**Background**

Biobanks and hospital laboratories freeze blood, plasma and cell samples and keep them for years. They need a sterile, single-use screw-cap cryotube of the 4 ml class, with a 1D barcode on its side. It is filled by pipette, stored in nitrogen vapour, and opened by gloved fingers or by a decapping machine.

**Goals**

- Freeze at least 3 ml of watery sample without exceeding 95 kPa inside.
- Stay tight at a pressure difference of 95 kPa, as air transport requires.
- Show the sample, with a scale from 1 to 3 ml in steps of 0.1 ml, right within 3%.
- Leave room on the side for the barcode and a writing patch.
- Give pipettes a clear way at least 8 mm wide.
- Come unscrewed within two turns. Close at no more than 100 N·mm, and survive 150 N·mm.
- Withstand 19,000 × g in a round-bottomed adapter bored to fit the tube.

**Constraints**

- Tube and cap must pass a rack hole 12.7 mm in diameter. Capped height is at most 85 mm.
- Existing decapper bits need a six-lobed socket: 7.8 mm across the lobes, 6.2 mm between the ribs, rib noses of 1.5 mm radius, floor 3.85 mm below the cap's top. Colour discs need a recess above it, 8.7 mm wide and 0.5 mm deep.
- Service runs down to −196 °C. Some users autoclave once, at 121 °C for 20 minutes, with the cap loose. The outside is wiped with ethanol or dilute bleach.
- Three million a year. This is a cheap throwaway product, but a leaking one loses a sample that can't be replaced.
- The maker is a medical plastics moulder with a cleanroom. Its cores release an inside undercut only up to about 0.35 mm deep, and there is no labour for hand assembly.

The designer's answer:

## What the hole and the ice decide

The 12.7 mm hole sets the outside, so the tube is Ø12.6 at the rim and the cap Ø12.5 at most. Volume has to come from length, and 85 mm caps that.

Ice takes 9% more room than water, so there must be air above the sample. The cap sees four loads:

- the seal's own force
- 95 kPa from inside
- 150 N·mm from a heavy hand
- its own weight in the centrifuge: 0.9 g × 19,000 × 9.81 = 168 N

## Thread inside or outside

| Choice | Option | Result |
|---|---|---|
| Thread | Outside the neck, under a skirt | 1.0 skirt, 0.45 thread, 0.1 play and 0.95 neck a side leave a 7.6 mm bore. It is too narrow for the pipettes, and 4 ml needs 4000 / 45.4 = 88 mm of bore alone |
| | **Inside the neck** | Ø9.9 neck; chosen |
| Seal | Tight plug in the bore | PE shrinks more than PP in the cold, so the fit slackens |
| | Loose ring | One more piece to place and to lose |
| | **Soft face on the rim, moulded to the cap** | Nothing to fit, and it can also be the grip; chosen |
| Pitch | 2 mm | 4.95 mm of thread travel takes 2.5 turns |
| | **3 mm** | 4.95 / 3 = 1.65 turns; chosen |

## Four millilitres in a bore that can leave its core

The adapter asks for a round bottom, so the tube can't stand by itself. The dome has a 6 mm outside radius and a 1.4 mm wall. The bore widens from Ø9.2 above the dome to Ø9.8, below a Ø9.9 neck. It is never wider than the neck, so the core can come out.

The dome holds 0.204 ml, the bore 3.772 and the neck below the plug 0.093: 4.07 ml with the cap on. Bore draft is only 0.32°. At 0.5° the same tube would hold 3.9 ml, so the core needs a good polish.

The plug is hollow, which evens its wall and adds 0.37 ml of air. The top mark is 3.5 ml. Frozen, that becomes 3.8 ml and stays below the plug. The air shrinks from about 0.94 to 0.62 ml, which gives 0.5 bar. A full 4 ml would give over 2 bar, so the scale stops at 3.5.

The 26 ticks stand at the bore's true levels, from 17.8 to 52.8 mm above the bottom. They are 0.08 mm deep and round, so they leave no sharp notch and need no slide. Figures beside them aren't in the model yet and must be printed with the barcode. The ticks take 40° of the girth at most; the rest stays smooth for barcode and patch.

## A thread that doesn't spread the neck

The neck wall is only about 0.94 mm at the mouth. A 60° thread pushes outwards with tan 30° = 0.58 of its load; a 15° flank pushes with 0.27. The thread is therefore a single right-hand buttress, Ø10.4 over Ø9.5 on the cap.

The tube's groove is Ø10.6 over Ø9.9, which uses the whole 0.35 mm that the tooling allows. It opens into the mouth, so a threaded core sleeve can unscrew.

Flanks overlap by 0.25 mm a side over about 1.4 turns: π × 10.15 × 0.25 × 1.4 = 11.2 mm². Play on the diameter is 0.2 mm at crest and collar, so an error of 0.1 mm on both mouldings still doesn't bind.

## Squeeze first, then a hard stop

The rim carries a bead 0.25 mm high, flat from Ø11.0 to Ø11.8. A Ø11.8 flange backs the 1 mm gasket over that whole flat. The bead meets the gasket 24° before home and sinks in by 0.2 mm, or 20%. Another 12° lands the cap's collar on a 30° seat in the mouth, at 30% squeeze. Without the seat, a strong hand would go on crushing the gasket.

With friction of 0.6 on the gasket and 0.2 on the thread, 16 N needs 16 × (0.6 × 5.7 + 0.30 × 5.08) = 79 N·mm. Closing torque is set at 80. The force spreads over about 19 mm² of bead top and shoulders: 0.8 MPa against 0.095. That a 0.2 mm squeeze gives 16 N is an estimate to be tested.

The lead angle is 5.4° and the dry friction angle about 11°, so the cap stays shut.

## One soft sleeve for fingers and seal

The sleeve covers the hub and runs under the flange as the gasket. Four pads, 5.4 mm wide, rise from a Ø12.5 band. Two fingers need 80 / 12.5 = 6.4 N each.

Six flutes in the hub key the sleeve against turning. They lie behind the socket's inward ribs and trim the thick wall there from 2.2 to 1.9 mm. The decapper drives the hard body directly.

## Three mouldings

| Piece | Material | Process | What it asks of the shape |
|---|---|---|---|
| Tube | Clear medical PP | Injection moulding; threaded core sleeve unscrews, then a plate strips the tube off the pin | Gate at the dome, parting at the rim's outer edge, groove open to the mouth |
| Cap body | HDPE | Injection moulding, first shot; opposed cores and two slides | Draft in socket and hollow |
| Seal sleeve | TPE, 45 Shore A | Second shot over the body | Parting at the band's top, off the sealing face; pads open into the band |

PP is clear enough to read a level through. HDPE runs on it without a slip additive and stays tougher in the cold. At three million a year, multi-cavity tools pay, and the second shot replaces an assembly step. No piece is bought in.

## From mould to bag

1. Mould the tube, corona treat it, print barcode, patch and the scale's figures, and read the code back.
2. Mould the cap body, then the sleeve over it.
3. Screw the cap in by machine to 80 N·mm. The plug's 0.5 mm chamfer finds the mouth from 1.2 mm aside.
4. Leak test, bag and irradiate.

## Check against the brief

| Target | Verdict |
|---|---|
| 4 ml class | Met at nominal size, 4.07 ml; a bore 0.1 mm small loses 2%, so it must be held |
| Freeze 3 ml below 95 kPa | Met: about 50 kPa even at 3.5 ml |
| Tight at 95 kPa | To be tested, above all cold: the elastomer hardens, and the seal lives on the squeeze set while warm |
| Scale within 3% | Met at nominal size; 0.1 mm on the bore shifts it by about 2%, so mouldings are to be tested, above all at 1 ml |
| Visible sample, room for barcode and patch | Met: clear PP, and 320° of the girth, at least 33 mm, is free of ticks |
| 8 mm way | Met: 9.2 mm just above the dome |
| Two turns | Met: 1.65 |
| Close at 100 N·mm | 80 by calculation; to be tested |
| Survive 150 N·mm | To be tested. Wet, with friction of 0.1 on the thread and all other friction ignored, thrust is 150 N: 13 MPa on the flanks, 22 with both diameters 0.1 mm out; HDPE yields at about 26 |
| 19,000 × g | To be tested. The seat carries about 144 N on some 7 mm², 21 MPa. With neck and collar each 0.1 mm out it is about 31, past HDPE's yield, so the seat must be widened or both diameters held closer. Water 51 mm deep presses with 9.6 MPa; an unsupported wall would see about 34 MPa just above the dome, past PP's yield, so it depends on a close adapter. The tube narrows to Ø12.0 there and a straight bore would leave 0.3 mm a side, so the adapter must be tapered to match |
| 12.7 mm hole | Met at nominal size, 12.6; only 0.1 mm is spare, so mouldings are to be gauged |
| 85 mm height | Met: 75.5 |
| Socket and disc recess | Met at the socket's mouth; draft narrows it by 0.06 mm at the floor, which has a 0.4 mm corner radius, so existing bits are to be tried in it |
| −196 °C | To be tested; PP is brittle there, so a frozen tube must not be dropped |
| 121 °C, 20 minutes | To be tested, and the weakest point: HDPE softens, close to its melting point, even with the cap loose. If thread or seat warps, the cap body must change to PP |
| Ethanol and bleach | To be tested on the print; the plastics resist both |
| 0.35 mm undercut | Met, with nothing spare |
| Sterile | Not shown: the radiation dose is to be set and validated, and the PP must be a radiation-stable grade |
| No hand assembly | Met |
| Cheap at three million a year | Not costed; tools, cycle times and resin are to be priced before release |

design.py (build123d, millimetres) builds the pieces and their assembly, and ends with product, the parts list, where each made piece names the folder of its shop programs. Its other words: bodies: what moves as one, the first standing still; joins: how the copies of a body hold; joints: a tree, each at 0 in the pose drawn; holds_by: the pair that keeps a setting, or hand, or load; stops: copies that meet at the end of a range; order: each copy with the way it comes from, and how far; show: about six seconds of the product at work; stands: false if it is held, hung or bolted down; comes_out: pulls right out; tube: a soft hose that may be pinched shut; in_place: wound, tied or threaded where it sits; yearly: how many are made in a year; spec: the ratings, loads, sizes and flows of such a product; lead: screwed in along its way.

FILE: design.py
"""Cryogenic tube, 4 ml: internal thread, round bottom, two-shot screw cap."""
import math

from build123d import *


# Tube: its outside goes into a cryovial hole, 12.7 to 13.8
TUBE_D, TUBE_H, DOME_R = 12.6, 68.2, 6.0
WALL = 1.4  # leaves 4 ml under the plug
LAND_D, BEAD_FOOT_D, BEAD_H = 11.8, 12.0, 0.25  # the rim seals on a flat-topped bead
LEAD_IN_D, LEAD_IN_H = 11.0, 0.5
MOUTH_D = 10.7  # 0.2 of play on the cap's collar
NECK_D, NECK_DEPTH = 9.9, 9.0  # the thread's crest
BORE_D, BORE_BLEND = 9.8, 0.3  # the bore's top is narrower than the neck, so the core unscrews
SEAT_ANGLE, OVERTRAVEL = 30, 0.1  # hard stop: the collar lands on this seat at 30% of squeeze

PITCH = 3.0
THREAD_FRONT = -4.8  # upper edge of the cap's crest at the front, from the gasket's face
CREST_D, ROOT_D, CREST_W = 10.4, 9.5, 0.6
LOAD_FLANK, BACK_FLANK = 15, 45  # the flatter flank locks sideways and doesn't wedge the neck open
RIDGE_END = -2.55  # the cap's ridge runs from here down into the plug's chamfer
GROOVE_END = -7.4  # the tube's groove runs from the mouth down to here
RIDGE_TURNS, GROOVE_TURNS = 2, 2.5  # before chamfer and seat trim them; a turn and a half bear
ROOT_BLEND = 0.1  # eases the corner at the foot of the ridge
CREST_PLAY, FLANK_PLAY, BACKLASH = 0.2, 0.02, 0.15

# Graduation on the left side, in microlitres; the last mark is the most that may be frozen
FIRST_MARK, LAST_MARK, MARK_STEP, LONG_STEP = 1000, 3500, 100, 500
TICK_R, TICK_DEPTH = 0.3, 0.08  # round and shallow: no sharp notch, and no slide in the mould
TICK_FRONT = 188  # degrees round from +x
TICK_SHORT, TICK_LONG = 24, 40  # degrees

# Cap body: z = 0 is the gasket's face
HEAD_H, PLUG_L = 7.5, 7.6
PLUG_CHAMFER = 0.5  # finds the mouth from 1.2 aside, and runs the thread in
COLLAR_D, COLLAR_L = 10.5, 1.7  # centres the cap in the mouth
HOLLOW_D, HOLLOW_DEPTH, HOLLOW_DRAFT = 7.4, 9.5, 2
FLANGE_D, FLANGE_LAND, FLANGE_CONE = LAND_D, 0.3, 0.6  # backs the gasket over the bead's whole top
HUB_D = 10.6
FLUTE_R, FLUTE_DEPTH = 1.0, 0.3  # key the sleeve
DRAFT, CORNER_R = 0.5, 0.4

SOCKET_D, SOCKET_MINOR_D = 7.8, 6.2
LOBES, LOBE_R = 6, 1.5
SOCKET_DEPTH = 3.85
RECESS_D, RECESS_DEPTH = 8.7, 0.5

# Seal sleeve: grip and gasket in one
GRIP_D, GRIP_EDGE_R = 12.2, 0.4
BAND_D, BAND_H = 12.5, 1.5
PADS, PAD_W, PAD_TOP = 4, 5.4, 5.5
GASKET_T, SQUEEZE = 1.0, 0.2  # drawn free, sunk onto the bead by its squeeze

CAP_Z = TUBE_H - SQUEEZE
LEDGE_Z = TUBE_H - BEAD_H
BORE_TOP = TUBE_H - NECK_DEPTH
SEAT_Z = CAP_Z - COLLAR_L - OVERTRAVEL
GROOVE_D = CREST_D + CREST_PLAY
HUB_TOP = HEAD_H - RECESS_DEPTH
FLANGE_TOP = GASKET_T + FLANGE_LAND + FLANGE_CONE
ON_FLOOR = (Align.CENTER, Align.CENTER, Align.MIN)


def slope(from_d, to_d, angle):
    """Height that a cone at this angle to the level gains between two diameters."""
    return (from_d - to_d) / 2 * math.tan(math.radians(angle))


def outer_r(z):
    return DOME_R + (TUBE_D / 2 - DOME_R) * (z - DOME_R) / (LEDGE_Z - DOME_R)


def level(microlitres):
    """Height of that filling, in the dome and the tapered bore above it."""
    r = DOME_R - WALL
    taper = (BORE_D / 2 - r) / (BORE_TOP - DOME_R)
    surface_r = (r**3 + taper * (3 * microlitres / math.pi - 2 * r**3)) ** (1 / 3)
    return DOME_R + (surface_r - r) / taper


def thread(outer_d, bottom, turns, above=0, below=0):
    """Half turns of the cap's ridge, rising from height bottom; with play above and below, of the tube's groove."""
    blend_d, foot_d = ROOT_D + 2 * ROOT_BLEND, ROOT_D - 2 * ROOT_BLEND
    upper = [(d / 2, above + slope(CREST_D, d, LOAD_FLANK)) for d in (outer_d, blend_d)]
    blend = (foot_d / 2, upper[1][1] + 2 * ROOT_BLEND)
    lower = [(d / 2, -CREST_W - below - slope(CREST_D, d, BACK_FLANK)) for d in (foot_d, outer_d)]
    with BuildPart() as half_turn:
        with BuildSketch(Plane.XZ):
            Polygon(*upper, blend, *lower, align=None)
        sweep(path=Edge.make_helix(PITCH, PITCH / 2, ROOT_D / 2), is_frenet=True)
    heights = [bottom + k * PITCH / 2 for k in range(round(2 * turns))]
    return [Pos(0, 0, z) * Rot(0, 0, 360 * (z - THREAD_FRONT) / PITCH - 90) * half_turn.part for z in heights]


def make_tube():
    mouth_lean = (TUBE_H - LEAD_IN_H - SEAT_Z) * math.tan(math.radians(DRAFT))
    with BuildPart() as tube:
        with BuildSketch(Plane.XZ):
            with BuildLine():
                RadiusArc((0, 0), (DOME_R, DOME_R), -DOME_R)
                Polyline(
                    (DOME_R, DOME_R),
                    (TUBE_D / 2, LEDGE_Z),
                    (BEAD_FOOT_D / 2, LEDGE_Z),
                    (LAND_D / 2, TUBE_H),
                    (LEAD_IN_D / 2, TUBE_H),
                    (MOUTH_D / 2 + mouth_lean, TUBE_H - LEAD_IN_H),
                    (MOUTH_D / 2, SEAT_Z - slope(COLLAR_D, MOUTH_D, SEAT_ANGLE)),
                    (NECK_D / 2, SEAT_Z - slope(COLLAR_D, NECK_D, SEAT_ANGLE)),
                    (NECK_D / 2, BORE_TOP + BORE_BLEND),
                    (BORE_D / 2, BORE_TOP),
                    (DOME_R - WALL, DOME_R),
                )
                RadiusArc((DOME_R - WALL, DOME_R), (0, WALL), DOME_R - WALL)
                Line((0, WALL), (0, 0))
            make_face()
        revolve(axis=Axis.Z)
        with Locations((0, 0, CAP_Z)):
            add(thread(GROOVE_D, GROOVE_END, GROOVE_TURNS, FLANK_PLAY, BACKLASH), mode=Mode.SUBTRACT)

        for mark in range(FIRST_MARK, LAST_MARK + 1, MARK_STEP):
            z = level(mark)
            with BuildSketch(Plane.XZ.rotated((0, 0, TICK_FRONT))):
                with Locations((outer_r(z) - TICK_DEPTH + TICK_R, z)):
                    Circle(TICK_R)
            revolve(axis=-Axis.Z, revolution_arc=TICK_SHORT if mark % LONG_STEP else TICK_LONG, mode=Mode.SUBTRACT)
    return tube.part


def make_cap_blank():
    """The cap body before thread, socket and hollow."""
    with BuildPart() as blank:
        with BuildSketch(Plane.XZ) as profile:
            Polygon(
                (0, -PLUG_L),
                (ROOT_D / 2, -PLUG_L),
                (ROOT_D / 2, -COLLAR_L - slope(COLLAR_D, ROOT_D, SEAT_ANGLE)),
                (COLLAR_D / 2, -COLLAR_L),
                (COLLAR_D / 2, GASKET_T),
                (FLANGE_D / 2, GASKET_T),
                (FLANGE_D / 2, GASKET_T + FLANGE_LAND),
                (HUB_D / 2, FLANGE_TOP),
                (0, FLANGE_TOP),
                align=None,
            )
            for corner in (COLLAR_D / 2, GASKET_T), (ROOT_D / 2, -COLLAR_L):
                fillet(profile.vertices().sort_by_distance(corner)[0], CORNER_R / 2)
        revolve(axis=Axis.Z)

        # Hub, fluted behind each lobe
        with BuildSketch(Plane.XY.offset(FLANGE_TOP)):
            Circle(HUB_D / 2)
            with PolarLocations(HUB_D / 2 - FLUTE_DEPTH + FLUTE_R, LOBES, start_angle=90):
                Circle(FLUTE_R, mode=Mode.SUBTRACT)
        extrude(amount=HUB_TOP - FLANGE_TOP, taper=DRAFT)
    return blank.part


def make_cap_body():
    with BuildPart() as body:
        add(make_cap_blank())
        add(thread(CREST_D, RIDGE_END - RIDGE_TURNS * PITCH, RIDGE_TURNS))

        # One chamfer over the plug's end and the start of the thread
        tip_r, height = ROOT_D / 2 - PLUG_CHAMFER, PLUG_L + HEAD_H
        with Locations((0, 0, -PLUG_L)):
            Cone(tip_r, tip_r + height, height, align=ON_FLOOR, mode=Mode.INTERSECT)

        # Socket
        with BuildSketch(Plane.XY.offset(HUB_TOP)):
            Circle(SOCKET_D / 2)
            with PolarLocations(SOCKET_MINOR_D / 2 + LOBE_R, LOBES, start_angle=90):
                Circle(LOBE_R, mode=Mode.SUBTRACT)
        extrude(amount=RECESS_DEPTH - SOCKET_DEPTH, taper=DRAFT, mode=Mode.SUBTRACT)
        fillet(body.edges(Select.LAST).group_by(Axis.Z)[0], CORNER_R)

        # Hollow of the plug
        with BuildSketch(Plane.XY.offset(-PLUG_L)):
            Circle(HOLLOW_D / 2)
        extrude(amount=HOLLOW_DEPTH, taper=HOLLOW_DRAFT, mode=Mode.SUBTRACT)
        fillet(body.edges(Select.LAST).sort_by(Axis.Z)[-1], CORNER_R)
    return body.part


def make_seal_sleeve():
    lean = HEAD_H * math.tan(math.radians(DRAFT))

    # Band, rising into four arched finger pads
    with BuildPart() as pads:
        for k in range(PADS):
            with BuildSketch(Plane.XZ.rotated((0, 0, k * 360 / PADS))):
                with Locations((0, PAD_TOP - PAD_W / 2)):
                    Circle(PAD_W / 2)
                Rectangle(PAD_W, PAD_TOP - PAD_W / 2, align=(Align.CENTER, Align.MIN))
            extrude(amount=BAND_D)
        Cylinder(BAND_D, BAND_H, align=ON_FLOOR)
        Cone(BAND_D / 2, BAND_D / 2 - lean, HEAD_H, align=ON_FLOOR, mode=Mode.INTERSECT)

    with BuildPart() as sleeve:
        Cone((GRIP_D + lean) / 2, (GRIP_D - lean) / 2, HEAD_H, align=ON_FLOOR)
        fillet(sleeve.edges().sort_by(Axis.Z)[-1], GRIP_EDGE_R)
        add(pads.part)
        with Locations((0, 0, HEAD_H)):
            Hole(RECESS_D / 2, RECESS_DEPTH)
        add(make_cap_blank(), mode=Mode.SUBTRACT)
    return sleeve.part


if __name__ == "__main__":
    tube, cap_body, seal_sleeve = make_tube(), make_cap_body(), make_seal_sleeve()
    assembly = Compound(children=[
        Location((0, 0, 0)) * tube,  # Tube-1
        Location((0, 0, CAP_Z)) * cap_body,  # Cap body-1
        Location((0, 0, CAP_Z)) * seal_sleeve,  # Seal sleeve-1
    ])

# Cap angles, from shut: the collar lands, the gasket lets go, the thread lets go, the plug is clear of the rim
HARD_STOP = -round(360 * OVERTRAVEL / PITCH)
SEAL_FREE = round(360 * SQUEEZE / PITCH)
THREAD_RISE = PLUG_L - PLUG_CHAMFER - (CREST_D - ROOT_D) / 2 - COLLAR_L
THREAD_FREE = round(360 * THREAD_RISE / PITCH)
CAP_OFF = 360 * math.ceil((PLUG_L + SQUEEZE) / PITCH)
LIFT = round(PLUG_L + SQUEEZE - THREAD_RISE, 1)
SHUT_TORQUE, OPEN_TORQUE, RUN_TORQUE = 80, 45, 2
RATED_BAR, WEIGHT_N, CAP_WEIGHT_N, RACK_DEPTH = 0.95, 0.04, 0.01, 40
ON_PAD = [BAND_D / 2, 0, CAP_Z + PAD_TOP / 2]
CAP_ACT = {"joint": "cap", "grip": "Seal sleeve-1", "at": ON_PAD, "hold": "Tube-1",
           "by": [["Seal sleeve-1", "Tube-1"], ["Cap body-1", "Tube-1"]]}
RACK_ACT = {"mate": "cryovial hole", "grip": "Seal sleeve-1", "at": ON_PAD, "by": ["weight"], "source": "worked"}
LIFT_ACT = {**RACK_ACT, "mate": "tube mouth", "hold": "Tube-1"}

product = {
    "name": "Cryogenic tube, 4 ml, internal thread, round bottom",
    "yearly": 3000000,
    "pieces": {
        "Tube": {"folder": "tube", "material": "PP medical", "finish": "clear"},
        "Cap body": {"folder": "cap_body", "material": "HDPE", "finish": "#ece8de plastic"},
        # A medical thermoplastic vulcanisate of 45 Shore A
        "Seal sleeve": {"folder": "seal_sleeve", "material": "TPE", "finish": "#ece8de plastic"},
    },
    "bodies": {"tube": ["Tube-1"], "cap": ["Cap body-1", "Seal sleeve-1"]},
    "joins": [["Seal sleeve-1", "Cap body-1", "overmould"]],
    "joints": [
        # Past THREAD_FREE the cap is loose and turns on as it rises, as on a decapper's bit
        {"name": "cap", "type": "screw", "on": "tube", "moves": "cap", "at": [0, 0, TUBE_H], "axis": [0, 0, 1],
         "pitch": PITCH, "range": [HARD_STOP, CAP_OFF], "comes_out": True, "holds_by": ["Seal sleeve-1", "Tube-1"]},
    ],
    "stops": [{"joint": "cap", "at": HARD_STOP, "between": ["Cap body-1", "Tube-1"]}],
    "order": [
        {"put": ["Tube-1"]},
        {"group": "cap", "steps": [{"put": ["Cap body-1"]}, {"put": ["Seal sleeve-1"], "in_place": "poured"}]},
        {"put": ["@cap"], "from": [0, 0, 1], "travel": 12, "lead": PITCH, "at": [0, 0, TUBE_H]},
    ],
    "show": [
        {"move": {"cap": CAP_OFF}, "seconds": 3},
        {"move": {"cap": 0}, "seconds": 3},
    ],
    "stands": False,
    "spec": {
        "size": [TUBE_D, TUBE_D, 75.55],
        "grams": 3.7,
        # A cryovial in diameter only: this length needs the tall box
        "mates": [["Tube-1", "cryovial"]],
        "wetted": ["Tube-1", "Cap body-1", "Seal sleeve-1"],
        # Stored in nitrogen vapour; 121 C is for 20 minutes only, with the cap loose
        "meets": ["water", "ethanol", "bleach", "autoclave"],
        "range_c": [-196, 121],
        "bar": RATED_BAR,
        "rcf": 19000,
        "loads": [{"in": "Tube-1", "bar": RATED_BAR}, {"joint": "cap", "newton_metres": SHUT_TORQUE / 1000}],
        # No flow in use: the way from the sample past thread and gasket to the outside
        "flows": [{"of": "water", "bar": RATED_BAR, "in": [0, 0, level(LAST_MARK)], "out": [TUBE_D, 0, TUBE_H],
                   "open": {"cap": CAP_OFF}, "shut": {"cap": 0}}],
        "acts": [
            {"act": "tube from hole", **RACK_ACT, "from": 0, "to": RACK_DEPTH,
             "curve": [[0, WEIGHT_N], [RACK_DEPTH, WEIGHT_N]]},
            {"act": "screw cap open", **CAP_ACT, "from": 0, "to": THREAD_FREE,
             "source": "estimated: about half of the closing torque, once the gasket has relaxed",
             "curve": [[0, 0], [2, OPEN_TORQUE], [SEAL_FREE, RUN_TORQUE], [THREAD_FREE, RUN_TORQUE]]},
            {"act": "lift cap off", **LIFT_ACT, "from": 0, "to": LIFT,
             "curve": [[0, CAP_WEIGHT_N], [LIFT, CAP_WEIGHT_N]]},
            {"act": "set cap in mouth", **LIFT_ACT, "from": LIFT, "to": 0,
             "curve": [[LIFT, -CAP_WEIGHT_N], [0, -CAP_WEIGHT_N]]},
            {"act": "screw cap close", **CAP_ACT, "from": THREAD_FREE, "to": 0,
             "source": "peak from the data sheet of a like 5 ml tube, running torque estimated",
             "curve": [[THREAD_FREE, RUN_TORQUE], [SEAL_FREE, RUN_TORQUE], [0, SHUT_TORQUE]]},
            {"act": "tube into hole", **RACK_ACT, "from": RACK_DEPTH, "to": 0,
             "curve": [[RACK_DEPTH, -WEIGHT_N], [0, -WEIGHT_N]]},
        ],
    },
}
